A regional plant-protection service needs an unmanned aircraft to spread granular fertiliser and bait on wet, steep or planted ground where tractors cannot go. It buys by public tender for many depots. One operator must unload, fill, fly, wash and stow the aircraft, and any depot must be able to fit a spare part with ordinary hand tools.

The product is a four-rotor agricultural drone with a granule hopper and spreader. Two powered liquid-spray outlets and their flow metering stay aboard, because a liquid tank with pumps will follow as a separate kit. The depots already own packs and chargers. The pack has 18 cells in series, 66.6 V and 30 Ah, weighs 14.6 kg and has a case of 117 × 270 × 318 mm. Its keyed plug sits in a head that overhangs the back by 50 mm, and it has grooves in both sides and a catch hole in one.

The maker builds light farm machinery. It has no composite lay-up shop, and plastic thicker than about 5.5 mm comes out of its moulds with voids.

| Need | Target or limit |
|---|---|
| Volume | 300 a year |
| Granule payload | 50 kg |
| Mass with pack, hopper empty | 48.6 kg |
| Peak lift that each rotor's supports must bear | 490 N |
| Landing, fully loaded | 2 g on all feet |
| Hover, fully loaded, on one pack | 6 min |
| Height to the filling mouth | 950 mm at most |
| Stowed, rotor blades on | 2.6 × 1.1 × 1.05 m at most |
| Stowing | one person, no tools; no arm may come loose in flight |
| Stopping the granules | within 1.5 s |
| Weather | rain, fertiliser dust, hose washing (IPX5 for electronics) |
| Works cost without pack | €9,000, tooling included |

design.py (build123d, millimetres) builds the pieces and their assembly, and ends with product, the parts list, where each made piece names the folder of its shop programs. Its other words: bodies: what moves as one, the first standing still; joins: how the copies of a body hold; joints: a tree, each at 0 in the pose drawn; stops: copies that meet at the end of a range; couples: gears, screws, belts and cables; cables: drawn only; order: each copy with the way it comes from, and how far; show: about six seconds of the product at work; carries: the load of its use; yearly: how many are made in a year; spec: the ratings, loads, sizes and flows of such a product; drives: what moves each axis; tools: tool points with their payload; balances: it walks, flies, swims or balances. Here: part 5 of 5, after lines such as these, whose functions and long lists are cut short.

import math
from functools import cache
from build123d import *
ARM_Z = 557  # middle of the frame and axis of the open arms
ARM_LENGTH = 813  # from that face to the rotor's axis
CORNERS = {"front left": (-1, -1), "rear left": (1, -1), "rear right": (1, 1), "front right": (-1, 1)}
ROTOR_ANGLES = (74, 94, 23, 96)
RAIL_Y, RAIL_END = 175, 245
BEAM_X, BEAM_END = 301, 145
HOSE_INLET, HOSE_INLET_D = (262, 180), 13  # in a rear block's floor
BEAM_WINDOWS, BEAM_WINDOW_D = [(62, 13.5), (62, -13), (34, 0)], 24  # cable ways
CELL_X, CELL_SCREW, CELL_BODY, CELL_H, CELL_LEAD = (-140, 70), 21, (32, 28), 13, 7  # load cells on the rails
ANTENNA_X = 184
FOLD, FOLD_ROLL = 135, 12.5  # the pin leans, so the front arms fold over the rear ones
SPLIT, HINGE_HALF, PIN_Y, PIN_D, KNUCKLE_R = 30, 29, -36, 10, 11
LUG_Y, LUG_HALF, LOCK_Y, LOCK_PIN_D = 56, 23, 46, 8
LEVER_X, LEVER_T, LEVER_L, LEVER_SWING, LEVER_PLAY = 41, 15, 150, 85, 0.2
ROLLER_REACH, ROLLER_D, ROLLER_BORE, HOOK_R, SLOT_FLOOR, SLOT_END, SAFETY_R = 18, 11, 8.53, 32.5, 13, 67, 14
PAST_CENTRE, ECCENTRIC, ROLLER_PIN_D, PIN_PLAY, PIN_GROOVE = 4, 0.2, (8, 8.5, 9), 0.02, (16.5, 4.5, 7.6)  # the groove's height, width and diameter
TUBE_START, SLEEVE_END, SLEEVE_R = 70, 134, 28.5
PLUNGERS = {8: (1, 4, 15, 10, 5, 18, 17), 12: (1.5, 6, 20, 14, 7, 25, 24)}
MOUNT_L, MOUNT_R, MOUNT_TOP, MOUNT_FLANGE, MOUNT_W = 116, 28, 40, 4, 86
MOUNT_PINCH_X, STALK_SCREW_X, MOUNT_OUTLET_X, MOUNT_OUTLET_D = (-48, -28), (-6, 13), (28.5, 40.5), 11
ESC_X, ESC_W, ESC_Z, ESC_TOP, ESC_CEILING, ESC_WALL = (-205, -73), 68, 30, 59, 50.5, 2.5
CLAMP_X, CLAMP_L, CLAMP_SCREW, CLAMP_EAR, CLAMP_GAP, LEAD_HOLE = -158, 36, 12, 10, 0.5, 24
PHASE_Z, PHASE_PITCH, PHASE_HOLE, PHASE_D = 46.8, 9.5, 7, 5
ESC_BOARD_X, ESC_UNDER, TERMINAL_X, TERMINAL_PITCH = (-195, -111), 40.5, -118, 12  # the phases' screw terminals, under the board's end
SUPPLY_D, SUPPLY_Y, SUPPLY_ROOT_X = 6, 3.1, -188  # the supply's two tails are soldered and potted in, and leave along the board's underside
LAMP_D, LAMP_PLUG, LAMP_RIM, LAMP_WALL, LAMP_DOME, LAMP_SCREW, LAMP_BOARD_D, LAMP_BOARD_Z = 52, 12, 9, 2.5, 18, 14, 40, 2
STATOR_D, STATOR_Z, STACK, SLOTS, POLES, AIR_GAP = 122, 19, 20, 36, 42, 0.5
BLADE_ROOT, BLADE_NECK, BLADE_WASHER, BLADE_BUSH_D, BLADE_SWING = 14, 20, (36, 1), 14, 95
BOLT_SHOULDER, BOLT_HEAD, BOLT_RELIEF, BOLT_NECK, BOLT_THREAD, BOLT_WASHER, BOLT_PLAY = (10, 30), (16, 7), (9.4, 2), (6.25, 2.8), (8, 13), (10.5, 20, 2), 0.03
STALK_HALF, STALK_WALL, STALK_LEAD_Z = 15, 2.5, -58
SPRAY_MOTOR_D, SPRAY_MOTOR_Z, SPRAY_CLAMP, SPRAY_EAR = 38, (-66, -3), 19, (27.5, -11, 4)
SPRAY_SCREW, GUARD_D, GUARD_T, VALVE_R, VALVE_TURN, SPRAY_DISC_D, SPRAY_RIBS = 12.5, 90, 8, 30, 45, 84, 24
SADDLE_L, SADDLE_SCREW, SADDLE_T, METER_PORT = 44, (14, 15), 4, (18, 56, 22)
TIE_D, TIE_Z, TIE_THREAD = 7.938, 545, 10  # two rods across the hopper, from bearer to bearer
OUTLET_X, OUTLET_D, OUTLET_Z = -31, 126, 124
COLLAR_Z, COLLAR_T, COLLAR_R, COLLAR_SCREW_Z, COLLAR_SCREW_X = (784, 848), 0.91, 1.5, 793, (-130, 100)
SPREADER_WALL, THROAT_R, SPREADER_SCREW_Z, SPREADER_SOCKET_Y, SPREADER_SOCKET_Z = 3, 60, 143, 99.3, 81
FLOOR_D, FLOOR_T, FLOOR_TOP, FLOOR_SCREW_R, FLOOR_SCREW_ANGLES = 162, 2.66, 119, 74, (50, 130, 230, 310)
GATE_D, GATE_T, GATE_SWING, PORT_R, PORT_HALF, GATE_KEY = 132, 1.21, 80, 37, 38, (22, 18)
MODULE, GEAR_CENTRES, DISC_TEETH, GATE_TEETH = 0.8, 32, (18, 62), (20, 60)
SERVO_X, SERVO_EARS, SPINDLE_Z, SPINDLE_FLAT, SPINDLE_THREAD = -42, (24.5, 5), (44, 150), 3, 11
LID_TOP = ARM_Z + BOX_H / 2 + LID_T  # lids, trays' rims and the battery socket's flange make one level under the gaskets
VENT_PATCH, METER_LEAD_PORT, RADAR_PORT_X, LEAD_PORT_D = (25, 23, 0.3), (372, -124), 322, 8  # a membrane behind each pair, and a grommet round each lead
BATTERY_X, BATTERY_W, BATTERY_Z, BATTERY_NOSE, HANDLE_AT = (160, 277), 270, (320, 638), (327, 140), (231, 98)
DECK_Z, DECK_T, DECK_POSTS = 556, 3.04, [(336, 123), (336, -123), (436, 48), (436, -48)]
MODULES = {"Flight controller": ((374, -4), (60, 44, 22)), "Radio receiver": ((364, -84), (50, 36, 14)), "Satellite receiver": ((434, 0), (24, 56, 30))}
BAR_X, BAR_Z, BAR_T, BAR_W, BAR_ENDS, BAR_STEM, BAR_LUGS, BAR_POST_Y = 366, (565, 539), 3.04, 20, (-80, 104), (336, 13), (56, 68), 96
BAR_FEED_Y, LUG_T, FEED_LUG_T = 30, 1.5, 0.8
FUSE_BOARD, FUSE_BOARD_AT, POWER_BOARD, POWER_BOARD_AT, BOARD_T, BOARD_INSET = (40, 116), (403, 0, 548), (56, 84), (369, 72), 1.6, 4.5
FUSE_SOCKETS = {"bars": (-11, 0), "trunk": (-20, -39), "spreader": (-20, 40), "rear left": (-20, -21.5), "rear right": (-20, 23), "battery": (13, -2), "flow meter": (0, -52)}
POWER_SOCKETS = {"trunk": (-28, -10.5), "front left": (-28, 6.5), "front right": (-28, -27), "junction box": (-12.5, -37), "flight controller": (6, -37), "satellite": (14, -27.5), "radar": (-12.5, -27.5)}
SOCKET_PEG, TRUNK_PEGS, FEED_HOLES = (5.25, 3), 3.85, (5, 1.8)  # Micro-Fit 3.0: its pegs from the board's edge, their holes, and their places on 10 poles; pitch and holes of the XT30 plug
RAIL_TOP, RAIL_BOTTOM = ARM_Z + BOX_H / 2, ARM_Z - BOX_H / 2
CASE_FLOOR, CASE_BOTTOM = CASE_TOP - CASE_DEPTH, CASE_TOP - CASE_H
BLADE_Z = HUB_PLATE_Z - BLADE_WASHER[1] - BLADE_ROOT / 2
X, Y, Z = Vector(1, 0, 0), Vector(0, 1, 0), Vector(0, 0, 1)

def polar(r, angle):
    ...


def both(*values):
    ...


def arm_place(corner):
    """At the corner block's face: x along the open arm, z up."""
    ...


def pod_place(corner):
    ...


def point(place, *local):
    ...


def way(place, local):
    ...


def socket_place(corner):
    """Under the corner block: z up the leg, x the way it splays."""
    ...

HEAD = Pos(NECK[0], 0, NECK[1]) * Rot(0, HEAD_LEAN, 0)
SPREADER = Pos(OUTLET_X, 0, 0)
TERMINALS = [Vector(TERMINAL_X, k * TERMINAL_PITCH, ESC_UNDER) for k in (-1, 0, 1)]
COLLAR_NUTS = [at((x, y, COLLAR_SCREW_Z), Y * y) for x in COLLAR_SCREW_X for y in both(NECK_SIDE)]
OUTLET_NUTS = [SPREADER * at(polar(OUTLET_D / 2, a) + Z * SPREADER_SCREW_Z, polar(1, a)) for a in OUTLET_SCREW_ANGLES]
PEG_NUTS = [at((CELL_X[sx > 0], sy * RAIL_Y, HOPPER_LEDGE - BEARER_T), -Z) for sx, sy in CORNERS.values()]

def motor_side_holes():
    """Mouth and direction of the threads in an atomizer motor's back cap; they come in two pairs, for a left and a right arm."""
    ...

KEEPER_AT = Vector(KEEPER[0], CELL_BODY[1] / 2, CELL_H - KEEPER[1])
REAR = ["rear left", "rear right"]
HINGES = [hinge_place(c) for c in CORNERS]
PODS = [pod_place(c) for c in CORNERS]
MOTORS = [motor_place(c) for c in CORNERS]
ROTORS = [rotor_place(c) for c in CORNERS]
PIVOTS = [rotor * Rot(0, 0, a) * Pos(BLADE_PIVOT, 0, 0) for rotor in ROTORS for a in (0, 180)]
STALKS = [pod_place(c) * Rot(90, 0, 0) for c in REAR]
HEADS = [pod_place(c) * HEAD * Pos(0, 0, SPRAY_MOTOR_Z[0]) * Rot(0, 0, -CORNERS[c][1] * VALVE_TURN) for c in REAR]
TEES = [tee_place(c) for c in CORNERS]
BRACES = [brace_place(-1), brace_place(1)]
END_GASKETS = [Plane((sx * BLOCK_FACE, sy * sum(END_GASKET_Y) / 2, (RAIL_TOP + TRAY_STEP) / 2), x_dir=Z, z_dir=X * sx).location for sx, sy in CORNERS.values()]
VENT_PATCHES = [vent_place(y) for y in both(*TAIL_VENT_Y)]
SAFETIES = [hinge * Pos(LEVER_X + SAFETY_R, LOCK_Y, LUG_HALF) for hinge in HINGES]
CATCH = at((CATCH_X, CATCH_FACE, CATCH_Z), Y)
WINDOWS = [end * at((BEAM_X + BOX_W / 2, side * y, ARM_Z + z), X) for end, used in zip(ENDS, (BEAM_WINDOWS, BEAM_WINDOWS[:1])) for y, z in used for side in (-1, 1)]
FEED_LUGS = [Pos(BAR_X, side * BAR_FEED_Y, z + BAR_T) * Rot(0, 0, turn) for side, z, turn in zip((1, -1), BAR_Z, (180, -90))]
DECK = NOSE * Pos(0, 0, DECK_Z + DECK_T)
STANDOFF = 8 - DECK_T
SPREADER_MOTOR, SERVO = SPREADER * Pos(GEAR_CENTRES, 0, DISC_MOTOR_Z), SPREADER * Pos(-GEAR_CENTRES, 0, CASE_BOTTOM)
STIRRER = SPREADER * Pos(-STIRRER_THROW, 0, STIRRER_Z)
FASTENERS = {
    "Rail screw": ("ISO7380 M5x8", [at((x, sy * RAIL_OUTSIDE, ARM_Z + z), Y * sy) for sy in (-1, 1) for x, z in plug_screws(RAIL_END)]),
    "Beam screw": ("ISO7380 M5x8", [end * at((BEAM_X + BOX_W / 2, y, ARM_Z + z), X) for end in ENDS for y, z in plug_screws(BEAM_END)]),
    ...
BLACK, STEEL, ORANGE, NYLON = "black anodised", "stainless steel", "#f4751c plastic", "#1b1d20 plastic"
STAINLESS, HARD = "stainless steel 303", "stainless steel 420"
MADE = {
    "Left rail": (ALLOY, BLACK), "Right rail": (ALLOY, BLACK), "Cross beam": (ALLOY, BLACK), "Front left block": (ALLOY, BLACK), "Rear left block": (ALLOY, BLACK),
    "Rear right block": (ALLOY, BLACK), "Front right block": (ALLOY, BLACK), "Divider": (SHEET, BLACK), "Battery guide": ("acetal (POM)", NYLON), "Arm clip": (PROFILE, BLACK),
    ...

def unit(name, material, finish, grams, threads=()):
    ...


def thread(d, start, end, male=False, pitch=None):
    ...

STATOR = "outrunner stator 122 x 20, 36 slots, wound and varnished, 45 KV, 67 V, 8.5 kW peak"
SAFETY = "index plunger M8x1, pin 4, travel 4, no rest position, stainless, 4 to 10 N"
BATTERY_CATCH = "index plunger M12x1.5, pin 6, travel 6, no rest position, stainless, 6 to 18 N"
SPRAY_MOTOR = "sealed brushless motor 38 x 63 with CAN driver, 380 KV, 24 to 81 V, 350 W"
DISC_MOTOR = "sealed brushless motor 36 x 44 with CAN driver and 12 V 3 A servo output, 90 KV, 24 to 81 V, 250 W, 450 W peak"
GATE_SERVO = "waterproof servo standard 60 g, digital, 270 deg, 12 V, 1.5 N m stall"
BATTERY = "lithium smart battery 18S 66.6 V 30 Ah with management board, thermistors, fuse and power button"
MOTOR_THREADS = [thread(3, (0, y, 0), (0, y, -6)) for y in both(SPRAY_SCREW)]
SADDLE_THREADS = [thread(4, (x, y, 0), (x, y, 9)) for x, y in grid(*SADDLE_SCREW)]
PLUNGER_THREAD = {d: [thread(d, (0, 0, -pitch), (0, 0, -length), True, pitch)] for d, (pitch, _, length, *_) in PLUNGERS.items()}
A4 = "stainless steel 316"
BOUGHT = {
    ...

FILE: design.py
    "Wave washer": {**unit("wave spring washer for bearing 6004, 41.6 x 35 x 0.5, 2 high when free, 75 N at 1", "spring steel", "steel", 2), "flexible": True},
    "Hinge bush": unit("flanged composite bush 10 x 12 x 9, flange 18", "steel, bronze and PTFE", "bronze", 3),
    "Plunger body": unit(SAFETY, STAINLESS, STEEL, 6, PLUNGER_THREAD[8]), "Plunger pin": unit(SAFETY, "hardened stainless steel, with a PA6 knob", NYLON, 6),
    "Catch body": unit(BATTERY_CATCH, STAINLESS, STEEL, 20, PLUNGER_THREAD[12]), "Catch pin": unit(BATTERY_CATCH, "hardened stainless steel, with a PA6 knob", NYLON, 17),
    "Arm tube": unit("carbon fibre tube 50 x 46 x 755, 3K twill, with a glass ply under the clamps, cut and drilled", "carbon fibre", "#34363a plastic", 355),
    "Stator core": unit(STATOR, "electrical steel M270-35A", "grey steel", 720), "Stator winding": unit(STATOR, "copper", "copper", 400),
    "Magnet ring": unit("outrunner magnet ring 133 x 123 x 24, 42 poles, NdFeB in steel", "steel and NdFeB", "nickel", 330),
    "Beam grommet": unit("rubber grommet for a 24 mm hole, 24 x 20, 2.5 mm panel", "rubber EPDM", "black rubber", 0.9),
    "Rail grommet": unit("rubber grommet for a 10 mm hole, 10 x 6, 4 mm panel", "rubber EPDM", "black rubber", 0.4),
    "Tray grommet": unit("rubber grommet for an 8 mm hole, 8 x 4, 2.5 mm panel", "rubber EPDM", "black rubber", 0.3),
    "Vent patch": unit("self-adhesive vent 25 x 23 x 0.3, microporous membrane on polyester fleece, IP67", "polyester fabric", "black plastic", 0.2),
    "Hose grommet": unit("rubber grommet for a 13 mm hole, 13 x 9, 8 mm panel", "rubber EPDM", "black rubber", 0.9),
    "Controller grommet": unit("rubber cable bush 24 x 20 x 7.5, flanged", "rubber EPDM", "black rubber", 1.5),
    "Outlet sleeve": unit("rubber sleeving 11 x 9.2, cut to 20", "rubber EPDM", "black rubber", 0.6),
    "Spindle seal": unit("V-ring seal VA-10", "rubber FKM", "black rubber", 0.5), "Disc seal": unit("V-ring seal VA-14", "rubber FKM", "black rubber", 0.7),
    "Gate seal": {"bought": "ORING 19.5x1.5", "material": "rubber NBR", "finish": "black rubber"},
    "Stirrer seal": unit("sealing ring 18 x 24 x 3, single lip without spring, rubber-covered, type G", "rubber NBR", "black rubber", 1.1),
    "Stirrer cap": unit("end cap 22 x 4, rubber-covered, type VK", "rubber NBR", "black rubber", 2),
    "Thrust washer": unit("PTFE washer 10.5 x 16 x 0.5", "PTFE", "white plastic", 0.1),
    "Blade washer": unit("PTFE washer 14.2 x 36 x 1", "PTFE", "white plastic", 1.9),
    "Blade bolt": unit("shoulder screw 10 x 30, M8, ISO 7379, A4-70", A4, STEEL, 32.7, [thread(8, (0, 0, -BOLT_SHOULDER[1] - BOLT_NECK[1]), (0, 0, -BOLT_SHOULDER[1] - BOLT_THREAD[1]), True)]),
    "Blade nut washer": {"bought": "ISO7089 M10", "material": A4, "finish": STEEL},
    "Speed controller": unit("FOC speed controller board 18S, 100 A continuous, 200 A peak (rms a phase), settable supply and speed limits, PWM and CAN, soldered red and black 10 mm2 tails, M5 phase terminals, fused 67 V and 5 V outputs, switched valve output, potted",
                             "FR4 and potting compound", "#20252a plastic", 155, [thread(5, p, p + Z * 8) for p in TERMINALS]),
    "Atomizer motor": unit(SPRAY_MOTOR, "aluminium", BLACK, 220, MOTOR_THREADS + [thread(3, mouth, mouth + inward * 6) for mouth, inward in motor_side_holes()]),
    "Atomizer shaft": unit(SPRAY_MOTOR, "stainless steel 316", STEEL, 10, [thread(5, (0, 0, GUARD_T + 4), (0, 0, GUARD_T + 11.5), True)]),
    "Atomizer valve": unit("solenoid valve 2/2, normally shut, bore 5, 24 to 81 V 5 W, M8 outlet", "PP and stainless steel", NYLON, 55, [thread(8, (0, 0, 0), (0, 0, -GUARD_T), True)]),
    "Spreader motor": unit(DISC_MOTOR, "aluminium", BLACK, 170, MOTOR_THREADS), "Spreader motor shaft": unit(DISC_MOTOR, "stainless steel 316", STEEL, 10),
    "Servo case": unit(GATE_SERVO, "PA6-GF30", NYLON, 57),
    "Servo output": unit(GATE_SERVO, "stainless steel 303", STEEL, 2.7, [thread(3, (0, 0, CASE_FLOOR - CASE_BOTTOM + 6), (0, 0, CASE_FLOOR - CASE_BOTTOM - 1))]),
    "Spreader socket": unit("circular connector 12 mm, 6 poles, keyed, sealed, 125 V, 5 A a pole, with its plug", "PA6", NYLON, 22, [thread(12, (0, 0, 0), (0, 0, -8), True, 1)]),
    "Battery": unit(BATTERY, "PC-ABS V0", "#a9b4b9 plastic", 14540, [thread(5, (HANDLE_AT[0], y, BATTERY_Z[1]), (HANDLE_AT[0], y, BATTERY_Z[1] - 8)) for y in both(HANDLE_AT[1])]),
    "Battery handle": unit("bow handle, holes 196 apart", "PA6-GF30", NYLON, 60),
    "Battery socket": unit("keyed battery socket, 12 floating blades, 100 V 250 A, 600 A peak, with current sensor", "PBT-GF30 V0 and copper", NYLON, 230,
                           [thread(6, (BAR_STEM[0], side * BAR_STEM[1], z + BAR_T), (BAR_STEM[0], side * BAR_STEM[1], z + BAR_T + 11)) for side, z in zip((1, -1), BAR_Z)]),
    **dict.fromkeys(("Cable lug", "Phase lug"), unit("insulated cable lug 10 mm2, M5", "copper", "tin", 5)), "Feed lug": unit("insulated ring terminal 2.5 mm2, M5", "copper", "tin", 1.2),
    "Load cell": unit("sealed flat load cell 50 kg with overload stop, 5 V", "aluminium", BLACK, 40, [thread(4, KEEPER_AT, KEEPER_AT - Y * CELL_BODY[1])]),
    "Junction box": unit("load cell junction box, 4 channels, CAN, 12 V 0.5 W", "aluminium", BLACK, 70),
    "Flight controller": unit("flight controller, two processors, three inertial units, two barometers, two isolated CAN ports, 5 V 3 W with a second input for 12 V", "aluminium", "grey anodised", 90),
    "Radio receiver": unit("radio receiver 2.4 GHz, 12 V 3 W", "aluminium", BLACK, 45),
    "Satellite receiver": unit("RTK satellite receiver with antenna and compass, 5 V 1.5 W", "ABS", NYLON, 55),
    "Radar": unit("obstacle and terrain radar 24 GHz, CAN, IP67, 12 V 5 W", "PC", NYLON, 300, SADDLE_THREADS),
    "Flow meter": unit("twin-channel flow meter, 2 x 12 L/min, CAN, 12 V 0.5 W", "PP", NYLON, 190, SADDLE_THREADS),
    "Antenna": unit("whip antenna 2.4 GHz, M8 x 0.75 stud", "TPU", "black rubber", 14, [thread(8, (0, 0, 0), (0, 0, 4), True, 0.75)]),
}


def xyz(v, digits=2):
    return [round(c, digits) + 0.0 for c in v]


def share(k, *names):
    """The copies that belong to the k-th corner or end; a name may come with how many each has."""
    counted = [name if isinstance(name, tuple) else (name, 1) for name in names]
    return [f"{name}-{k * each + i + 1}" for name, each in counted for i in range(each)]


def one(k, name):
    return f"{name}-{k + 1}"


def blades(k, part="blade"):
    return share(k // 2, (f"Anticlockwise {part}" if k % 2 else f"Clockwise {part}", 2))


def hinge(name, on, moves, place, axis=Z, **more):
    return {"name": name, "type": "hinge", "on": on, "moves": moves, "at": xyz(place.position, 3), "axis": xyz(way(place, axis), 6), **more}


def stowed(k):
    """Before an arm folds: its safety catch drawn, its lock open, and both blades laid along it."""
    corner = list(CORNERS)[k]
    along = way(PODS[k], X)
    turn = (math.degrees(math.atan2(along.Y, along.X)) + 90 - ROTOR_ANGLES[k]) % 360
    return {f"{corner} safety": PLUNGERS[8][1], f"{corner} lock": LEVER_SWING, f"{corner} rotor": round(turn), f"{corner} blade 1": -90, f"{corner} blade 2": 90}


# One side is folded at a time, front arm first: that keeps the weight between the feet
# The lids over the corner blocks are laser-marked 1 to 4 in this order; the rear lid bears a 2 on one face and a 4 on the other, as it is turned over
FOLD_ORDER = ["front left", "rear left", "front right", "rear right"]


def folded_before(corner):
    earlier = FOLD_ORDER[:FOLD_ORDER.index(corner)]
    return {name: value for c in earlier for name, value in {**stowed(list(CORNERS).index(c)), f"{c} fold": FOLD}.items()}


# Every screw in a metal thread goes in with thread locker; "glue" names it only where the screw turns with a shaft
# The locks are drawn without the 0.05 of stretch that their eccentric pins are set to, and the hinge bushes without their oversize
# Blades are paired within 0.5 g at their centre of mass, and each bell is balanced with its hub to G 6.3
bodies, joints, joins, stops, drives = {"frame": ["Left rail-1"]}, [], [], [], []
for k, corner in enumerate(CORNERS):
    arm, rotor, lever = f"{corner} arm", f"{corner} rotor", f"{corner} lever"
    sleeve, tube = one(k, "Hinge sleeve"), one(k, "Arm tube")
    bodies[arm] = share(k, "Hinge sleeve", ("Hinge bush", 2), "Lever pin", "Plunger body", ("Sleeve screw", 2), "Tube screw", "Arm tube", "Motor mount", ("Mount screw", 2), "Mount key screw",
                        "Motor base", ("Motor screw", 4), "Stator core", "Stator winding", ("Motor bearing outer", 2), "Wave washer", "Controller case", "Speed controller", "Controller floor",
                        ("Controller screw", 2), "Controller grommet", "Phase grommet", ("Phase lug", 3), ("Phase screw", 3), "Lead clamp", ("Lead clamp screw", 2),
                        "Controller saddle", "Controller strap", ("Clamp screw", 4), "Lamp housing", "Lamp board", ("Lamp board screw", 2), "Lamp lens", ("Lamp screw", 2))
    bodies[rotor] = share(k, "Rotor bell", "Magnet ring", "Rotor shaft", ("Motor bearing inner", 2), "Bearing spacer", "Shaft retainer", "Retainer screw", "Rotor hub", "Hub plate", ("Hub screw", 4),
                          ("Blade bush", 2), ("Blade washer", 4), ("Blade bolt", 2), ("Blade nut washer", 2), ("Blade nut", 2))
    bodies.update({lever: share(k, "Lock lever"), f"{corner} safety": share(k, "Plunger pin"), f"{corner} roller": share(k, "Lock roller")})
    joints += [
        hinge(f"{corner} fold", "frame", arm, HINGES[k] * Pos(SPLIT, PIN_Y), -Z, range=[0, FOLD], after={**stowed(k ^ 1), **folded_before(corner), **stowed(k)}, holds_by=share(k, "Lock lever", "Lock roller")),
        hinge(f"{corner} lock", arm, lever, HINGES[k] * Pos(LEVER_X, LOCK_Y), range=[0, LEVER_SWING], after={f"{corner} safety": PLUNGERS[8][1]}, holds_by=share(k, "Plunger pin", "Lock lever")),
        hinge(f"{corner} roller", "frame", f"{corner} roller", HINGES[k] * Pos(LEVER_X - ROLLER_REACH, LOCK_Y)),
        {**hinge(f"{corner} safety", arm, f"{corner} safety", SAFETIES[k], range=[0, PLUNGERS[8][1]], holds_by="hand"), "type": "slide"},
        hinge(rotor, arm, rotor, ROTORS[k]),
    ]
    for i, (blade_copy, core_copy) in enumerate(zip(blades(k), blades(k, "core"))):
        name = f"{corner} blade {i + 1}"
        bodies[name] = [blade_copy, core_copy]
        joins.append([blade_copy, core_copy, "overmould"])
        joints.append(hinge(name, rotor, name, PIVOTS[2 * k + i] * Pos(0, 0, BLADE_Z), range=[-BLADE_SWING, BLADE_SWING], holds_by=[one(4 * k + 2 * i, "Blade washer"), blade_copy]))
    stops += [{"joint": f"{corner} fold", "at": 0, "between": [sleeve, one(k, "Hinge base")]}, {"joint": f"{corner} lock", "at": 0, "between": share(k, "Lock lever", "Lock roller")}]
    drives.append({"joint": rotor, "by": share(k, "Stator core", "Magnet ring"), "rated": 17, "peak": 35, "speed": 2300 * 6})
    joins += [[*share(k, a, b), how] for a, b, how in (
        ("Fold pin", "Hinge base", "press"), ("Lever pin", "Hinge sleeve", "press"), ("Hinge sleeve", "Arm tube", "clamp"),
        ("Motor mount", "Arm tube", "clamp"), ("Controller saddle", "Arm tube", "clamp"), ("Controller strap", "Arm tube", "clamp"), ("Stator core", "Motor base", "glue"),
        ("Magnet ring", "Rotor bell", "glue"), ("Rotor shaft", "Rotor bell", "press"), ("Speed controller", "Controller case", "glue"), ("Lamp lens", "Lamp housing", "glue"),
        ("Phase grommet", "Motor base", "press"), ("Hopper peg", "Load cell", "rests"))]
    joins += [[copy, f"{corner.capitalize()} block-1", "press"] for copy in share(k, ("Hinge dowel", 2))]
    joins += [[one(k, name), "Hopper-1", "crimp"] for name in ("Collar nut", "Outlet nut", "Peg nut")] + [[one(k, "Peg nut"), one(k // 2, "Hopper bearer"), "crimp"]]
    joins += [[copy, one(k, seat), "press"] for name, seat in (("Hinge bush", "Hinge sleeve"), ("Motor bearing inner", "Rotor shaft")) for copy in share(k, (name, 2))]
    joins += [[one(2 * k, "Motor bearing outer"), one(k, "Motor base"), "press"], [*share(k, "Controller grommet", "Controller floor"), "press"], [*share(k, "Clip liner", "Arm clip"), "glue"],
              [*share(k, "Retainer screw", "Rotor shaft"), "glue"]]
    loop, brace = one(k // 2, "Landing loop"), one(corner in REAR, "Leg brace")
    joins += [[one(k, half), held, "clamp"] for half in ("Tee half A", "Tee half B") for held in (loop, brace)]
    joins += [[one(k, "Foot sleeve"), loop, "clamp"], [one(k, "Standoff"), "Avionics deck-1", "press"], [one(k, "End gasket"), f"{corner.capitalize()} block-1", "glue"]]

for k, corner in enumerate(REAR):
    name = f"{corner} atomizer"
    bodies[f"{corner} arm"] += share(k, "Left stalk shell", "Right stalk shell", ("Stalk screw", 2), ("Stalk nut", 2), ("Neck screw", 2), ("Neck nut", 2), ("Cup screw", 2), "Atomizer motor",
                                     "Atomizer guard", ("Guard screw", 2), "Atomizer valve", ("Outlet sleeve", 2))
    joins += [[copy, one(k + 1, "Motor mount"), "press"] for copy in share(k, ("Outlet sleeve", 2))] + [[one(k, "Hose grommet"), f"{corner.capitalize()} block-1", "press"]]
    bodies[name] = share(k, "Atomizer shaft", "Atomizer disc", "Atomizer nut")
    joints.append(hinge(name, f"{corner} arm", name, HEADS[k]))
    drives.append({"joint": name, "by": share(k, "Atomizer motor", "Atomizer shaft"), "rated": 0.22, "peak": 0.3, "speed": 15000 * 6})

bodies.update({"disc": ["Spindle-1", "Spindle spacer-1", "Spindle sleeve-1", "Spindle seal-1", "Thrust washer-1", "Disc gear-1", "Stirrer eccentric-1", "Stirrer bearing inner-1", "Spindle washer-1",
                        "Disc seal-1", "Spreader disc-1", *share(0, ("Spindle screw", 2), ("Spindle bearing inner", 2))],
               "stirrer": ["Stirrer-1", "Stirrer bearing outer-1", "Stirrer seal-1", "Stirrer cap-1"], "battery catch": ["Catch pin-1"],
               "disc motor": ["Spreader motor shaft-1", "Motor pinion-1", "Motor pinion screw-1"], "gate": ["Gate-1", "Gate gear-1", "Gate seal-1"], "servo": ["Servo output-1", "Servo pinion-1", "Pinion screw-1"]})
joints += [hinge("disc", "frame", "disc", SPREADER * Pos(0, 0, CASE_FLOOR)), hinge("disc motor", "frame", "disc motor", SPREADER_MOTOR),
           hinge("gate", "frame", "gate", SPREADER * Pos(0, 0, FLOOR_TOP), range=[0, GATE_SWING]), hinge("servo", "frame", "servo", SERVO), hinge("stirrer", "disc", "stirrer", STIRRER),
           {**hinge("battery catch", "frame", "battery catch", CATCH, range=[0, PLUNGERS[12][1]], holds_by="hand"), "type": "slide"}]
drives += [{"joint": "disc", "by": ["Spreader motor-1", "Spreader motor shaft-1"], "rated": 1.8, "peak": 3, "speed": 1300 * 6},
           {"joint": "gate", "by": ["Servo case-1", "Servo output-1"], "rated": 2, "peak": 4, "speed": GATE_SWING}]
couples = [{"follows": "disc motor", "drive": "disc", "ratio": -DISC_TEETH[1] / DISC_TEETH[0], "between": ["Motor pinion-1", "Disc gear-1"]},
           {"follows": "servo", "drive": "gate", "ratio": -GATE_TEETH[1] / GATE_TEETH[0], "between": ["Servo pinion-1", "Gate gear-1"]}]
joins += [["Collar half-1", "Collar half-2", "weld"], ["Spindle seal-1", "Spindle sleeve-1", "press"], *[[copy, "Spindle-1", "glue"] for copy in share(0, ("Spindle screw", 2))],
          ["Disc seal-1", "Spreader disc-1", "press"], ["Servo seal-1", "Gear case-1", "press"], ["Stirrer bearing inner-1", "Stirrer eccentric-1", "press"], ["Stirrer bearing outer-1", "Stirrer-1", "press"],
          ["Stirrer seal-1", "Stirrer-1", "press"], ["Stirrer cap-1", "Stirrer-1", "press"], ["Gate bush-1", "Gate floor-1", "press"], ["Case gasket-1", "Gear case-1", "glue"],
          ["Rail grommet-1", "Right rail-1", "press"], *[[one(k, "Beam grommet"), one(k >= 6, "Cross beam"), "press"] for k in range(len(WINDOWS))],
          ["Battery-1", "Battery socket-1", "rests"], *[["Battery-1", one(k, "Battery guide"), "rests"] for k in (0, 1)],
          *[[one(k, "Brace saddle"), one(k, "Leg brace"), "clamp"] for k in (0, 1)],
          *[[copy, f"{end} tray-1", how] for k, end in enumerate(("Tail", "Nose")) for copy, how in ((f"{end} gasket-1", "glue"), (one(k, "Tray gasket"), "glue"), (one(k, "Tray grommet"), "press"))],
          *[[copy, "Tail tray-1", "glue"] for copy in share(0, ("Vent patch", len(VENT_PATCHES)))],
          *[[one(k, name), seat, "press"] for name, seat in (("Spindle bearing outer", "Gear case-1"), ("Spindle bearing inner", "Spindle-1")) for k in (0, 1)]]


# Order of assembly


def put(what, direction=None, travel=0):
    step = {"put": what if isinstance(what, list) else [what]}
    return {**step, "from": xyz(direction, 6), "travel": travel} if direction else step


def each_way(name, places, numbers, travel):
    """Steps that put in these copies, each along its own axis."""
    ways = {}
    for i in numbers:
        ways.setdefault(tuple(xyz(way(places[i], Z), 6)), []).append(one(i, name))
    return [put(names, direction, travel) for direction, names in ways.items()]


def fasten(name, k=0, groups=1, spare=2):
    """Steps that put in the k-th group of a screw or nut."""
    size, places = FASTENERS[name]
    each = len(places) // groups
    return each_way(name, places, range(k * each, (k + 1) * each), float(size.split("x")[1]) + spare if "x" in size else 12)


def aside(name, steps, direction, travel):
    """A group that is built on the bench and then put in."""
    return [{"group": name, "steps": steps}, put("@" + name, direction, travel)]


def frame_steps():
    side = lambda name: [put(f"Front {name} block-1"), put(f"{name.title()} rail-1", X, 60), put(f"Rear {name} block-1", X, 60)]
    steps = [*side("left"), put(share(0, ("Cross beam", 2)), Y, 60), *aside("right side", side("right"), Y, 60), *fasten("Rail screw"), *fasten("Beam screw"),
             put("Divider-1", Z, 70), *fasten("Divider screw"), put("Battery guide-1", Y, 10), put("Battery guide-2", -Y, 10), *fasten("Guide screw", spare=25),
             put(share(0, ("Arm clip", 2)), -Y, 10), put(share(1, ("Arm clip", 2)), Y, 10), put(share(0, ("Clip liner", 4)), X, 22), *fasten("Clip screw"),
             put(share(0, ("Beam grommet", 6)), X, 6), put(share(3, ("Beam grommet", 2)), -X, 6), put("Rail grommet-1", -Z, 8),
             put(share(0, ("Load cell", 4)), Z, 10), *fasten("Cell screw"), put("Antenna-1", -Z, 10), put(share(0, ("Hose grommet", 2)), -Z, 12),
             put("Catch block-1", -Z, 10), *fasten("Catch block screw"), put(["Catch body-1", "Catch pin-1"], Y, 30)]
    for k in (0, 1):
        ends = (2 * k, 2 * k + 1)
        sockets = [put(one(i, "Leg socket"), way(socket_place(list(CORNERS)[i]), Z), 45) for i in ends]
        feet = [{**put(one(i, "Foot sleeve")), "along": one(k, "Landing loop")} for i in ends]
        bolts = [step for name in ("Leg bolt", "Leg nut", "Foot screw", "Foot nut") for step in fasten(name, k, 2)]
        steps += aside(f"landing loop {k + 1}", [put(one(k, "Landing loop")), *feet, *sockets, *bolts], -Z, 20)
    steps += [*fasten("Socket screw"), put([*share(0, ("Block lid", 2)), "Nose lid-1"], Z, 10), *fasten("Lid screw"), *each_way("End gasket", END_GASKETS, range(4), 10),
              *[put(one(k, "Leg brace"), way(BRACES[k], Z), 30) for k in (0, 1)]]
    steps += [put(one(k, half), way(TEES[k], Z * side), 25) for k in range(4) for half, side in (("Tee half A", 1), ("Tee half B", -1))]
    steps += [*fasten("Tee screw", spare=30), *fasten("Tee nut"), put("Radar-1", way(BRACES[0], Z), 15), put("Flow meter-1", way(BRACES[1], Z), 15)]
    return steps + [put(one(k, "Brace saddle"), way(BRACES[k], -Z), 15) for k in (0, 1)] + fasten("Saddle screw")


def arm_steps(k):
    corner = list(CORNERS)[k]
    along, side, up = (way(HINGES[k], axis) for axis in (X, Y, Z))
    place = lambda name, direction=None, travel=0: put(one(k, name), direction, travel)
    screw_in = lambda *names: [step for name in names for step in fasten(name, k, 4)]
    bearing = lambda i, direction: put(share(2 * k + i, "Motor bearing outer", "Motor bearing inner"), direction, 25)
    bell = [place("Rotor bell"), place("Magnet ring", -Z, 30), place("Rotor shaft", Z, 50)]
    motor = [place("Motor base"), bearing(0, -Z), place("Bearing spacer", Z, 20), place("Wave washer", Z, 15), bearing(1, Z), put(share(k, "Stator core", "Stator winding"), Z, 40),
             place("Phase grommet", -along, 6), *aside(f"{corner} bell", bell, Z, 50), place("Shaft retainer", -Z, 12), *screw_in("Retainer screw")]
    floor = [place("Controller floor"), place("Controller grommet", Z, 10), place("Lead clamp", Z, 10), *screw_in("Lead clamp screw")]
    # Motor and controller are wired together on the bench, with the floor off; the tails are then fed down the tube, and get their lugs in the tail's bay
    drive = [*motor, *aside(f"{corner} controller", [place("Controller case"), place("Speed controller", -Z, 30)], -along, 10), put(share(k, ("Phase lug", 3)), -Z, 20), *screw_in("Phase screw"),
             *aside(f"{corner} floor", floor, -Z, 15), *screw_in("Controller screw")]
    lamp = [place("Lamp housing"), place("Lamp board", along, 12), *screw_in("Lamp board screw"), place("Lamp lens", along, 10)]
    arm = [place("Hinge sleeve"), put(one(2 * k, "Hinge bush"), -up, 28), put(one(2 * k + 1, "Hinge bush"), up, 28), place("Arm tube", along, 70), *screw_in("Tube screw", "Sleeve screw"),
           place("Lock lever", side, 40), place("Lever pin", up, 50), put(share(k, "Plunger body", "Plunger pin"), up, 22), place("Motor mount", along, 75), *screw_in("Mount key screw", "Mount screw"),
           place("Controller saddle", Z, 30), *aside(f"{corner} drive", drive, Z, 70), *screw_in("Motor screw"), place("Controller strap", -Z, 30), *screw_in("Clamp screw"),
           *aside(f"{corner} lamp", lamp, along, 15), *screw_in("Lamp screw")]
    if corner in REAR:
        i = REAR.index(corner)
        axis, across = way(HEADS[i], Z), way(STALKS[i], Z)
        head = [put(share(i, "Atomizer motor", "Atomizer shaft")), put(one(i, "Atomizer guard"), -axis, 25), *fasten("Guard screw", i, 2), put(one(i, "Atomizer disc"), -axis, 15),
                *fasten("Atomizer nut", i, 2)]
        arm += [put(share(i, ("Outlet sleeve", 2)), -Z, 22), put(one(i, "Left stalk shell"), across, 25), *aside(f"{corner} head", head, -axis, 25), put(one(i, "Right stalk shell"), -across, 25)]
        arm += [step for name in ("Stalk screw", "Stalk nut", "Neck screw", "Neck nut", "Cup screw") for step in fasten(name, i, 2)] + [{**put(one(i, "Atomizer valve")), "path": [xyz(axis * (GUARD_T + 0.2), 4), xyz(way(HEADS[i], X) * 50, 4)]}]
    return [put(share(k, ("Hinge dowel", 2)), along, 10), place("Hinge base", along, 10), *screw_in("Hinge screw"), *aside(f"{corner} arm unit", arm, along, 40), place("Fold pin", up, 60),
            place("Lock roller", way(HINGES[k], polar(1, 90 - PAST_CENTRE)), 25), place("Roller pin", up, 50), *screw_in("Roller pin screw")]


def rotor_steps(k):
    washers = share(k, ("Blade washer", 4))
    moulded = [step for skin, core in zip(blades(k), blades(k, "core")) for step in aside(f"{skin} unit", [put(core), put(skin, Z, 40)], Z, 20)]
    steps = [put(one(k, "Rotor hub")), put(washers[::2], Z, 20), put(share(k, ("Blade bush", 2)), Z, 20), *moulded, put(washers[1::2], Z, 10),
             put(one(k, "Hub plate"), Z, 10), put(share(k, ("Blade bolt", 2)), Z, 45), put(share(k, ("Blade nut washer", 2)), -Z, 15), *fasten("Blade nut", k, 4)]
    return aside(f"{list(CORNERS)[k]} propeller", steps, Z, 10) + fasten("Hub screw", k, 4)


def spreader_steps():
    lower, upper = (put(share(i, "Spindle bearing outer", "Spindle bearing inner"), Z, 45) for i in (0, 1))
    motor = [put(["Spreader motor-1", "Spreader motor shaft-1"]), put("Motor pinion-1", Z, 15), *fasten("Motor pinion screw")]
    stirrer = [put("Stirrer-1"), put(["Stirrer bearing outer-1", "Stirrer bearing inner-1"], -Z, 10), put("Stirrer seal-1", -Z, 6), put("Stirrer eccentric-1", -Z, 12)]
    gear, floor = [put("Gate gear-1"), put("Gate seal-1", Z, 6)], [put("Gate floor-1"), put("Gate bush-1", -Z, 6)]
    return [put("Gear case-1"), lower, put("Spindle spacer-1", Z, 40), upper, *aside("disc motor unit", motor, -Z, 25), *fasten("Spreader motor screw"),
            put("Servo seal-1", -Z, 10), put(["Servo case-1", "Servo output-1"], -Z, 25), *fasten("Servo screw"), put("Spindle-1", Z, 80), put("Disc gear-1", Z, 50), put("Spindle sleeve-1", Z, 45),
            put("Thrust washer-1", Z, 45), put("Servo pinion-1", Z, 20), *fasten("Pinion screw"), *aside("gate gear unit", gear, Z, 45), put("Case gasket-1", Z, 40), *aside("floor unit", floor, Z, 40), *fasten("Case screw"),
            put("Gate-1", Z, 35), put("Spindle seal-1", Z, 35), *aside("stirrer unit", stirrer, Z, 12), put("Spindle washer-1", Z, 8), *fasten("Spindle screw", 0, 2), put("Stirrer cap-1", Z, 6),
            put("Spreader housing-1", Z, 120), *fasten("Floor screw"), put("Spreader socket-1", Y, 12), *aside("disc unit", [put("Spreader disc-1"), put("Disc seal-1", Z, 10)], -Z, 35), *fasten("Spindle screw", 1, 2)]


def electrics_steps():
    seals = lambda k: [put(one(k, "Tray gasket"), Z, 10), put(one(k, "Tray grommet"), -Z, 8)]
    tail = [put("Tail tray-1"), *seals(0), put(share(0, ("Vent patch", len(VENT_PATCHES))), Z, 70), put("Fuse board-1", Z, 50), *fasten("Fuse board screw")]
    nose = [put("Nose tray-1"), *seals(1), *aside("deck", [put("Avionics deck-1"), put(share(0, ("Standoff", 4)), -Z, 12)], Z, 45), *fasten("Deck screw"),
            put([name + "-1" for name in MODULES], Z, 40), *fasten("Module screw"), put("Power board-1", Z, 40), *fasten("Board screw")]
    bars = [aside(f"bar {k + 1}", [put(one(k, "Bus bar")), put(share(k, ("Cable lug", 4), "Feed lug"), Z, 5), *fasten("Lug screw", k, 2), *fasten("Lug nut", k, 2)], X, 60) for k in (0, 1)]
    socket = [put("Battery socket-1"), *bars[0], *bars[1], *fasten("Terminal screw")]
    trays = [step for name, steps, out in (("tail", tail, X), ("nose", nose, -X)) for step in ({"group": name, "steps": steps}, {**put("@" + name), "path": [xyz(Z * -1.5), xyz(out * 40)]})]
    return [*trays, *fasten("Tray screw"), *aside("distribution", socket, Z, 70), *fasten("Battery socket screw"), *fasten("Bar screw"),
            put("Junction box-1", Z, 10), *fasten("Junction box screw"), put(["Tail gasket-1", "Nose gasket-1"], Z, 30), put(["Tail cover-1", "Nose cover-1"], Z, 40),
            *fasten("Cover screw"), *fasten("Post screw")]


rivet_steps = [step for name, places in (("Collar nut", COLLAR_NUTS), ("Outlet nut", OUTLET_NUTS), ("Peg nut", PEG_NUTS)) for step in each_way(name, places, range(4), 15)]
tie_steps = [put("Hopper bearer-1", -Y, 50), put("Hopper bearer-2", Y, 50),
             *[{**put(one(k, "Hopper tie"), Z, 340), "turn": {"at": [x, 0, TIE_Z], "axis": [1, 0, 0], "angle": 25}} for k, x in enumerate(CELL_X)], *fasten("Tie screw")]

hopper_steps = [put("Hopper-1"), *tie_steps, *rivet_steps, put(share(0, ("Hopper peg", 4)), -Z, 5), *fasten("Peg screw"), *aside("collar", [put("Collar half-1"), put("Collar half-2", -Y, 10)], Z, 25),
                *fasten("Collar screw"), *aside("spreader", spreader_steps(), -Z, 50), *fasten("Outlet screw")]
battery_steps = aside("battery", [put("Battery-1"), put("Battery handle-1", Z, 10), *fasten("Handle screw")], Z, 340)
battery_steps[-1]["aside"] = {"Catch pin-1": [0, PLUNGERS[12][1], 0]}  # the battery's ramp pushes it back
order = [*frame_steps(), *[step for k in range(4) for step in arm_steps(k)], *electrics_steps(), *aside("hopper unit", hopper_steps, Z, 660), *fasten("Keeper screw"),
         *[step for k in range(4) for step in rotor_steps(k)], *battery_steps]


# Electrics
#   Lift motors: bus bars -> the speed controller's own red and black 10 mm2 tails (58 A hover; its supply limit is set to 150 A, its speed limit to 2300 rpm) -> its power stage (100 A rms, 200 A peak)
#     -> three screw terminals -> lugs on the winding's ends (60 A rms in loaded hover, 65 at rated torque, 135 at peak). No brakes; the controller reads the angle from the windings.
#   Atomizers (5 A) and lamps (5 V, 0.15 A): from the fused outputs of their arm's speed controller. The valves (0.1 A) are on its switched output, shut until the flight controller opens them.
#   Fuse board: ring terminals on the bus bars -> 2 x 2.5 mm2 -> XT30 plug -> three ceramic fuses in clips, 6.3 x 32, that break 10 kA:
#     10 A -> spreader lead, two poles each way (5 A, 8.5 A peak). The disc motor's driver feeds and commands the gate's servo (12 V, 2 A at stall). The liquid tank's pumps take the same lead.
#     2 A -> trunk -> power board, which feeds only what flies the aircraft.   1 A -> the payload's converter.
# 12 V payload rail (fuse board, 1 A; 0.5 A used): flow meter, and through the trunk radar and junction box. The junction box feeds the four load cells.
# 5 V flight rail (power board, 1 A): flight controller and satellite receiver. 12 V flight rail (power board, 1 A): the flight controller's second input, and through it the radio.
#   A diode backs that rail from the payload rail, which has its own fuse, converter and pole, so no one clip or contact stops the flight controller.
# Throttles: one PWM line from the flight controller to each speed controller, backed by the flight CAN, which has only these four and the satellite receiver on it.
# The flight controller is set to call a landing at a steady 250 A through the battery socket.
# Payload CAN, isolated from that: radar, junction box, battery, flow meter, spreader, and through the rear arms' leads the atomizers' drivers. Both buses run at 250 kbit/s, for their 1.3 m stubs.
# Sockets whose pins differ have different numbers of poles. Lugs and terminals are painted over with insulating compound once tight, and the boards' plugs are greased
# Through each fold the leads share one stiff braided sleeve, tied in the corner block, which slides in the arm and takes them back in through the bell mouth.
# Sealant round the leads in the corner blocks and in the rails' outlets shuts the frame's bore, and with it both bays
# Every lead ends in a plug, lug or solder joint; they are drawn bare and one by one
RED, LEAD, HOSE = "#b3261e rubber", "black rubber", "#d9dcb4 plastic"


def lead(d, finish, *runs):
    """A cable along the corners of each (body, points), with round bends."""
    corners = [(body, Vector(p)) for body, points in runs for p in points]
    legs = [b - a for (_, a), (_, b) in zip(corners, corners[1:])]
    turns = [0, *[math.tan(math.radians(a.get_angle(b) / 2)) for a, b in zip(legs, legs[1:])], 0]
    through = [(*corners[0], legs[0])]
    for i, (body, p) in enumerate(corners[1:-1]):
        radius = min(3.6 * d, *[legs[j].length / (turns[j] + turns[j + 1] + 1e-9) for j in (i, i + 1)])
        through += [(body, p + leg.normalized() * (side * radius * turns[i + 1]), leg) for side, leg in ((-1, legs[i]), (1, legs[i + 1]))]
    through.append((*corners[-1], legs[-1]))
    kept = [b for a, b in zip([None, *through], through) if a is None or (b[1] - a[1]).length > 1.5]
    return {"d": d, "finish": finish, "through": [[body, xyz(p), xyz(leg.normalized(), 4)] for body, p, leg in kept]}


def in_arm(corner, *points):
    """Points along the arm, across it toward the cross beam, and up."""
    sx, sy = CORNERS[corner]
    return [point(arm_place(corner), x, -across * sx * sy, z) for x, across, z in points]


def in_pod(corner, *points):
    return in_arm(corner, *[(ARM_LENGTH + x, across, z) for x, across, z in points])


def through_arm(corner, d, finish, before, across, up, after, back=43):
    """From the frame through block and hinge; in the tube it lies in a loose coil, which pays out as the arm folds."""
    start = math.degrees(math.atan2(up, across))
    coil = [(SLEEVE_END + 35 * (i + 1), *tuple(polar(20 - d / 2, start + 90 * i))[:2]) for i in range(13)]
    return lead(d, finish, ("frame", [*before, *in_arm(corner, (-back, across, up), (SPLIT - 8, across, up))]),
                (f"{corner} arm", [*in_arm(corner, (SPLIT + 12, across, up), (TUBE_START + 30, across, up), *coil), *after]))


def from_socket(board, sockets, name, rise=16):
    """A point in a board's socket, and one ahead of it: sockets at the edge open toward the cross beam, the others upward."""
    x, y = sockets[name]
    at_edge, high = x == sockets["trunk"][0], 3.8 if name in ("trunk", "spreader") else 2.2
    return [point(board, *p) for p in (((x + 2, y, high), (x - 10, y, high)) if at_edge else ((x, y, high), (x, y, rise)))]


def tail_socket(name, rise=16):
    return from_socket(Pos(FUSE_BOARD_AT) * Pos(0, 0, BOARD_T), FUSE_SOCKETS, name, rise)


def nose_socket(name, rise=16):
    return from_socket(DECK * Pos(*POWER_BOARD_AT, STANDOFF + BOARD_T), POWER_SOCKETS, name, rise)


BOARD_Z, TAIL_Z = DECK_Z + DECK_T + STANDOFF + BOARD_T, ESC_UNDER - SUPPLY_D / 2
INNER_LANE, OUTER_LANE, BEND_Y, LUG_END = BEAM_X - 2.6, BEAM_X + 2.6, RAIL_Y - 11, BAR_X - 22
cables = []
for corner, (sx, sy) in CORNERS.items():
    arm = f"{corner} arm"
    rise = lambda x, across, z: in_pod(corner, (CLAMP_X + x, across, z), (CLAMP_X + x, across, ESC_UNDER))
    drop = lambda x, across, z: rise(x, across, z)[::-1]
    for finish, bar_z, up, across in zip((RED, LEAD), BAR_Z, (7, -7), both(SUPPLY_Y)):
        z = bar_z + BAR_T + 4
        if corner in REAR:
            before = [(LUG_END, sy * BAR_LUGS[1], z), (INNER_LANE, sy * (BAR_LUGS[1] - 3), z), (INNER_LANE, sy * BEND_Y, ARM_Z + up)]
        else:
            before = [(LUG_END, sy * BAR_LUGS[0], z), (OUTER_LANE, sy * BAR_LUGS[0], z), (OUTER_LANE, sy * RAIL_Y, z)]
        tail = in_pod(corner, (CLAMP_X + 2, across, -5), (CLAMP_X + 2, across, TAIL_Z), (SUPPLY_ROOT_X, across, TAIL_Z))
        cables.append(through_arm(corner, SUPPLY_D, finish, before, 0, up, tail, 43 if corner in REAR else 49))
    if corner in REAR:
        before = [*tail_socket(corner), (BEAM_X + 25, sy * 27, ARM_Z), (OUTER_LANE, sy * 27, ARM_Z), (OUTER_LANE, sy * (BEND_Y + 2), ARM_Z)]
    else:
        y = 5.5 * sy - BEAM_WINDOWS[0][0]
        before = [*nose_socket(corner), (-BEAM_X - 20, y, BOARD_Z + 3), (-BEAM_X, y, BOARD_Z + (2 if sy < 0 else 10)), (-BEAM_X, sy * (BEND_Y + 2), ARM_Z)]
    cables.append(through_arm(corner, 4, LEAD, before, -6.5, 0, rise(2, -7.7, 0)))
    for k in (-1, 0, 1):
        straight, lug = [(x, k * PHASE_PITCH, PHASE_Z) for x in (3 - STATOR_D / 2, ESC_X[1] - 8)], [(TERMINAL_X + x, k * TERMINAL_PITCH, ESC_UNDER - LUG_T + 4) for x in (27, 22)]
        cables.append(lead(PHASE_D, LEAD, (arm, in_pod(corner, *straight, *lug))))
    cables.append(lead(3, LEAD, (arm, [*drop(2.5, 8, 10), *in_pod(corner, (0, 0, 10), (MOUNT_L / 2 - 22, 0, 0), (MOUNT_L / 2 + LAMP_BOARD_Z, 0, 0))])))
    cell_x, plug_y = CELL_X[sx > 0], sy * (19 if sx > 0 else 38)
    cables.append(lead(3, LEAD, ("frame", [(cell_x, sy * RAIL_Y, RAIL_TOP), (cell_x, sy * RAIL_Y, ARM_Z + 11 + 2 * sx), (-BEAM_X, sy * RAIL_Y, ARM_Z + 19), (-BEAM_X, sy * (60 - 3 * sx), ARM_Z + 19),
                                           (-BEAM_X - 30, sy * (60 - 3 * sx), ARM_Z + 19), (-BEAM_X - 30, plug_y, LID_TOP + 9), (-BEAM_X - 15, plug_y, LID_TOP + 9)])))
    if corner in REAR:
        head, (out, leads), (inlet_x, inlet_y) = HEADS[REAR.index(corner)], MOUNT_OUTLET_X, HOSE_INLET
        meter = [point(BRACES[1], sy * METER_PORT[0], y, METER_PORT[2]) for y in (METER_PORT[1] - 10, METER_PORT[1] + 45, 10 - METER_PORT[1], -METER_PORT[1] - 50)]
        before = [*meter[:2], (292, sy * 140, 455), (inlet_x, sy * inlet_y, 485), (inlet_x, sy * inlet_y, ARM_Z)]  # outside the tail, clear of the bus bars
        after = [*in_pod(corner, (CLAMP_X + 30, 0, -14), (-40, 0, -2), (out, 0, -2), (out, 0, -75)), point(head, VALVE_R, 0, 85), point(head, VALVE_R, 0, 46)]
        cables.append(through_arm(corner, 8, HOSE, before, 5.5, 0, after, 5))  # on the outside of the fold's bend
        cables.append(lead(8, HOSE, ("frame", [*meter[2:], (250, sy * 22, 130), (175, sy * 30, 195)])))  # to the liquid tank's pumps, stoppered
        neck = [point(pod_place(corner) * HEAD, 0, 0, SPRAY_MOTOR_Z[1] + s) for s in (14, 0)]
        cables.append(lead(4, LEAD, (arm, [*drop(6.3, -4, 4), *in_pod(corner, (leads - 1.2, -2.2, 4), (leads - 1.2, -2.2, STALK_LEAD_Z), (7, 0, STALK_LEAD_Z)), *neck])))
        cables.append(lead(2.5, LEAD, (arm, [*drop(8.3, 0, 7), *in_pod(corner, (leads + 2.8, 0, 7), (leads + 2.8, 0, -70)), *[point(head, VALVE_R + r, 0, z) for r, z in ((22, 70), (22, 25), (9.5, 25))]])))
        cables.append(lead(4, LEAD, (arm, [*drop(6.3, 4, 14), *in_pod(corner, (leads - 1.2, 2.2, 14), (leads - 1.2, 2.2, -60), (out + 22, -14, -135), (out + 62, -26, -135), (out + 74, -30, -92))])))  # spare nozzle lead


def plug(name, i):
    """The mouth of a module's i-th socket, and a point ahead of it."""
    (x, y), (length, width, high) = MODULES[name]
    count = int(width // 11)
    return [point(DECK, x - length / 2 - s, y + (i - (count - 1) / 2) * width / (count + 0.5), high / 2) for s in (3, 14)]


(feed_x, _, feed_z), feed_y, bar_gap = tail_socket("bars")[0], FEED_HOLES[0] / 2, (BAR_X + BAR_W / 2 + FUSE_BOARD_AT[0] - FUSE_BOARD[0] / 2) / 2
plus, minus = (point(lug, -17, 0, 2.5) for lug in FEED_LUGS)
socket_end = point(SPREADER, 0, SPREADER_SOCKET_Y, SPREADER_SOCKET_Z)
cables += [lead(d, finish, ("frame", points)) for d, finish, points in (
    (3, RED, [plus, plus + X * 12, (feed_x + 8, feed_y + 12, 588), (feed_x, feed_y, 582), (feed_x, feed_y, feed_z)]),
    (3, LEAD, [minus, minus + Y * 6, (bar_gap, 10, minus.Z), (bar_gap, 10, 588), (feed_x, -feed_y, 588), (feed_x, -feed_y, feed_z)]),
    (3, LEAD, [(BAR_STEM[0] + 9, 0, RAIL_TOP - 4), *tail_socket("battery", RAIL_TOP - 4 - FUSE_BOARD_AT[2] - BOARD_T)[::-1]]),
    (5, LEAD, [*tail_socket("trunk"), (BEAM_X, -40, ARM_Z - 3), (BEAM_X, -RAIL_Y, ARM_Z), (-BEAM_X, -RAIL_Y, ARM_Z), (-BEAM_X, -60, BOARD_Z + 3.8), *nose_socket("trunk")[::-1]]),
    (5, LEAD, [*tail_socket("spreader"), (BEAM_X, 40, ARM_Z - 3), (BEAM_X, RAIL_Y, ARM_Z), (ANTENNA_X, RAIL_Y, ARM_Z), (ANTENNA_X, RAIL_Y, 470), (150, RAIL_Y, 300), (70, RAIL_Y, 150),
               socket_end + Y * 65, socket_end + Y * 28]),
    (4, LEAD, [socket_end - Y * 8, *[point(SPREADER, x, y, SPREADER_SOCKET_Z) for x, y in ((0, 78), (50, 62), (74, 28), (74, 0), (GEAR_CENTRES + 18, 0))]]),  # round the falling granules
    (3, LEAD, [point(SPREADER, x, y, SPREADER_SOCKET_Z) for x, y in ((GEAR_CENTRES - 9, -15.6), (GEAR_CENTRES - 14, -24), (SERVO_X, -24), (SERVO_X, -10))]),  # sheltered by the gear case
    (4, LEAD, [point(BRACES[1], 0, 45, 18), point(BRACES[1], 0, 100, 18), (*METER_LEAD_PORT, 470), (*METER_LEAD_PORT, 530), (390, -112, 572), *tail_socket("flow meter", 22)[::-1]]),
    (4, LEAD, [point(BRACES[0], 0, 64, 18), point(BRACES[0], 0, 110, 18), (-RADAR_PORT_X, 0, 470), (-RADAR_PORT_X, 0, BOARD_Z + 18), *nose_socket("radar", 18)[::-1]]),
    (3, LEAD, [(-BEAM_X - 15, 0, LID_TOP + 9), (-BEAM_X - 32, 0, LID_TOP + 9), *nose_socket("junction box", 26)[::-1]]),
    (3, LEAD, [*plug("Flight controller", 3), plug("Flight controller", 3)[1] + (0, -18, 12), *nose_socket("flight controller")[::-1]]),
    (3, LEAD, [*plug("Flight controller", 0), *plug("Radio receiver", 1)[::-1]]),
    (3, LEAD, [*plug("Satellite receiver", 4), *nose_socket("satellite")[::-1]]),
    (3, LEAD, [(ANTENNA_X, -RAIL_Y, RAIL_BOTTOM + 4), (ANTENNA_X, -RAIL_Y, ARM_Z - 6), (-BEAM_X, -RAIL_Y, ARM_Z - 6), (-BEAM_X, 60, BOARD_Z + 3), *plug("Radio receiver", 2)[::-1]]),
)]

SPIN = {f"{corner} rotor": stowed(k)[f"{corner} rotor"] + (1080 if k % 2 else -1440) for k, corner in enumerate(CORNERS)}
product = {
    "name": "Agricultural quadcopter with granule spreader",
    "yearly": 300,
    "pieces": {**{name: {"folder": name.lower().replace(" ", "_"), "material": material, "finish": finish} for name, (material, finish) in MADE.items()}, **BOUGHT},
    "bodies": bodies, "joins": joins, "joints": joints, "stops": stops, "couples": couples, "drives": drives,
    "tools": [{"on": "Hopper-1", "at": [OUTLET_X, 0, 480], "payload_kg": 50}],
    "carries": [{"on": ["Hopper-1"], "newtons": 490}],
    "balances": True,
    "cables": cables,
    "order": order,
    "show": [{"light": True, "seconds": 0.3},
             {"move": {**SPIN, "gate": GATE_SWING, "disc": 1080, "stirrer": -1020, **{f"{corner} atomizer": 2160 for corner in REAR}}, "seconds": 2.5, "steady": True},
             {"move": {"gate": 0, **{name: value for k in range(4) for name, value in stowed(k).items() if name not in SPIN and "lock" not in name}}, "seconds": 0.8},
             {"move": {f"{corner} lock": LEVER_SWING for corner in CORNERS}, "seconds": 0.4},
             *[{"move": {f"{corner} fold": FOLD}, "seconds": 0.7} for corner in FOLD_ORDER]],
    "spec": {"grams": 48600, "volts": 67, "size": [None, None, COLLAR_Z[1]],
             "loads": [{"on": "Motor base-1", "newtons": 490, "way": [0, 0, 1], "at": xyz(MOTORS[0].position)}],  # a rotor's peak thrust
             "flows": [{"of": "granules", "bar": 0, "in": [OUTLET_X, 30, 200], "out": [OUTLET_X, 48, 66], "open": {"gate": GATE_SWING}, "shut": {"gate": 0}, "bore": 20}]},
}
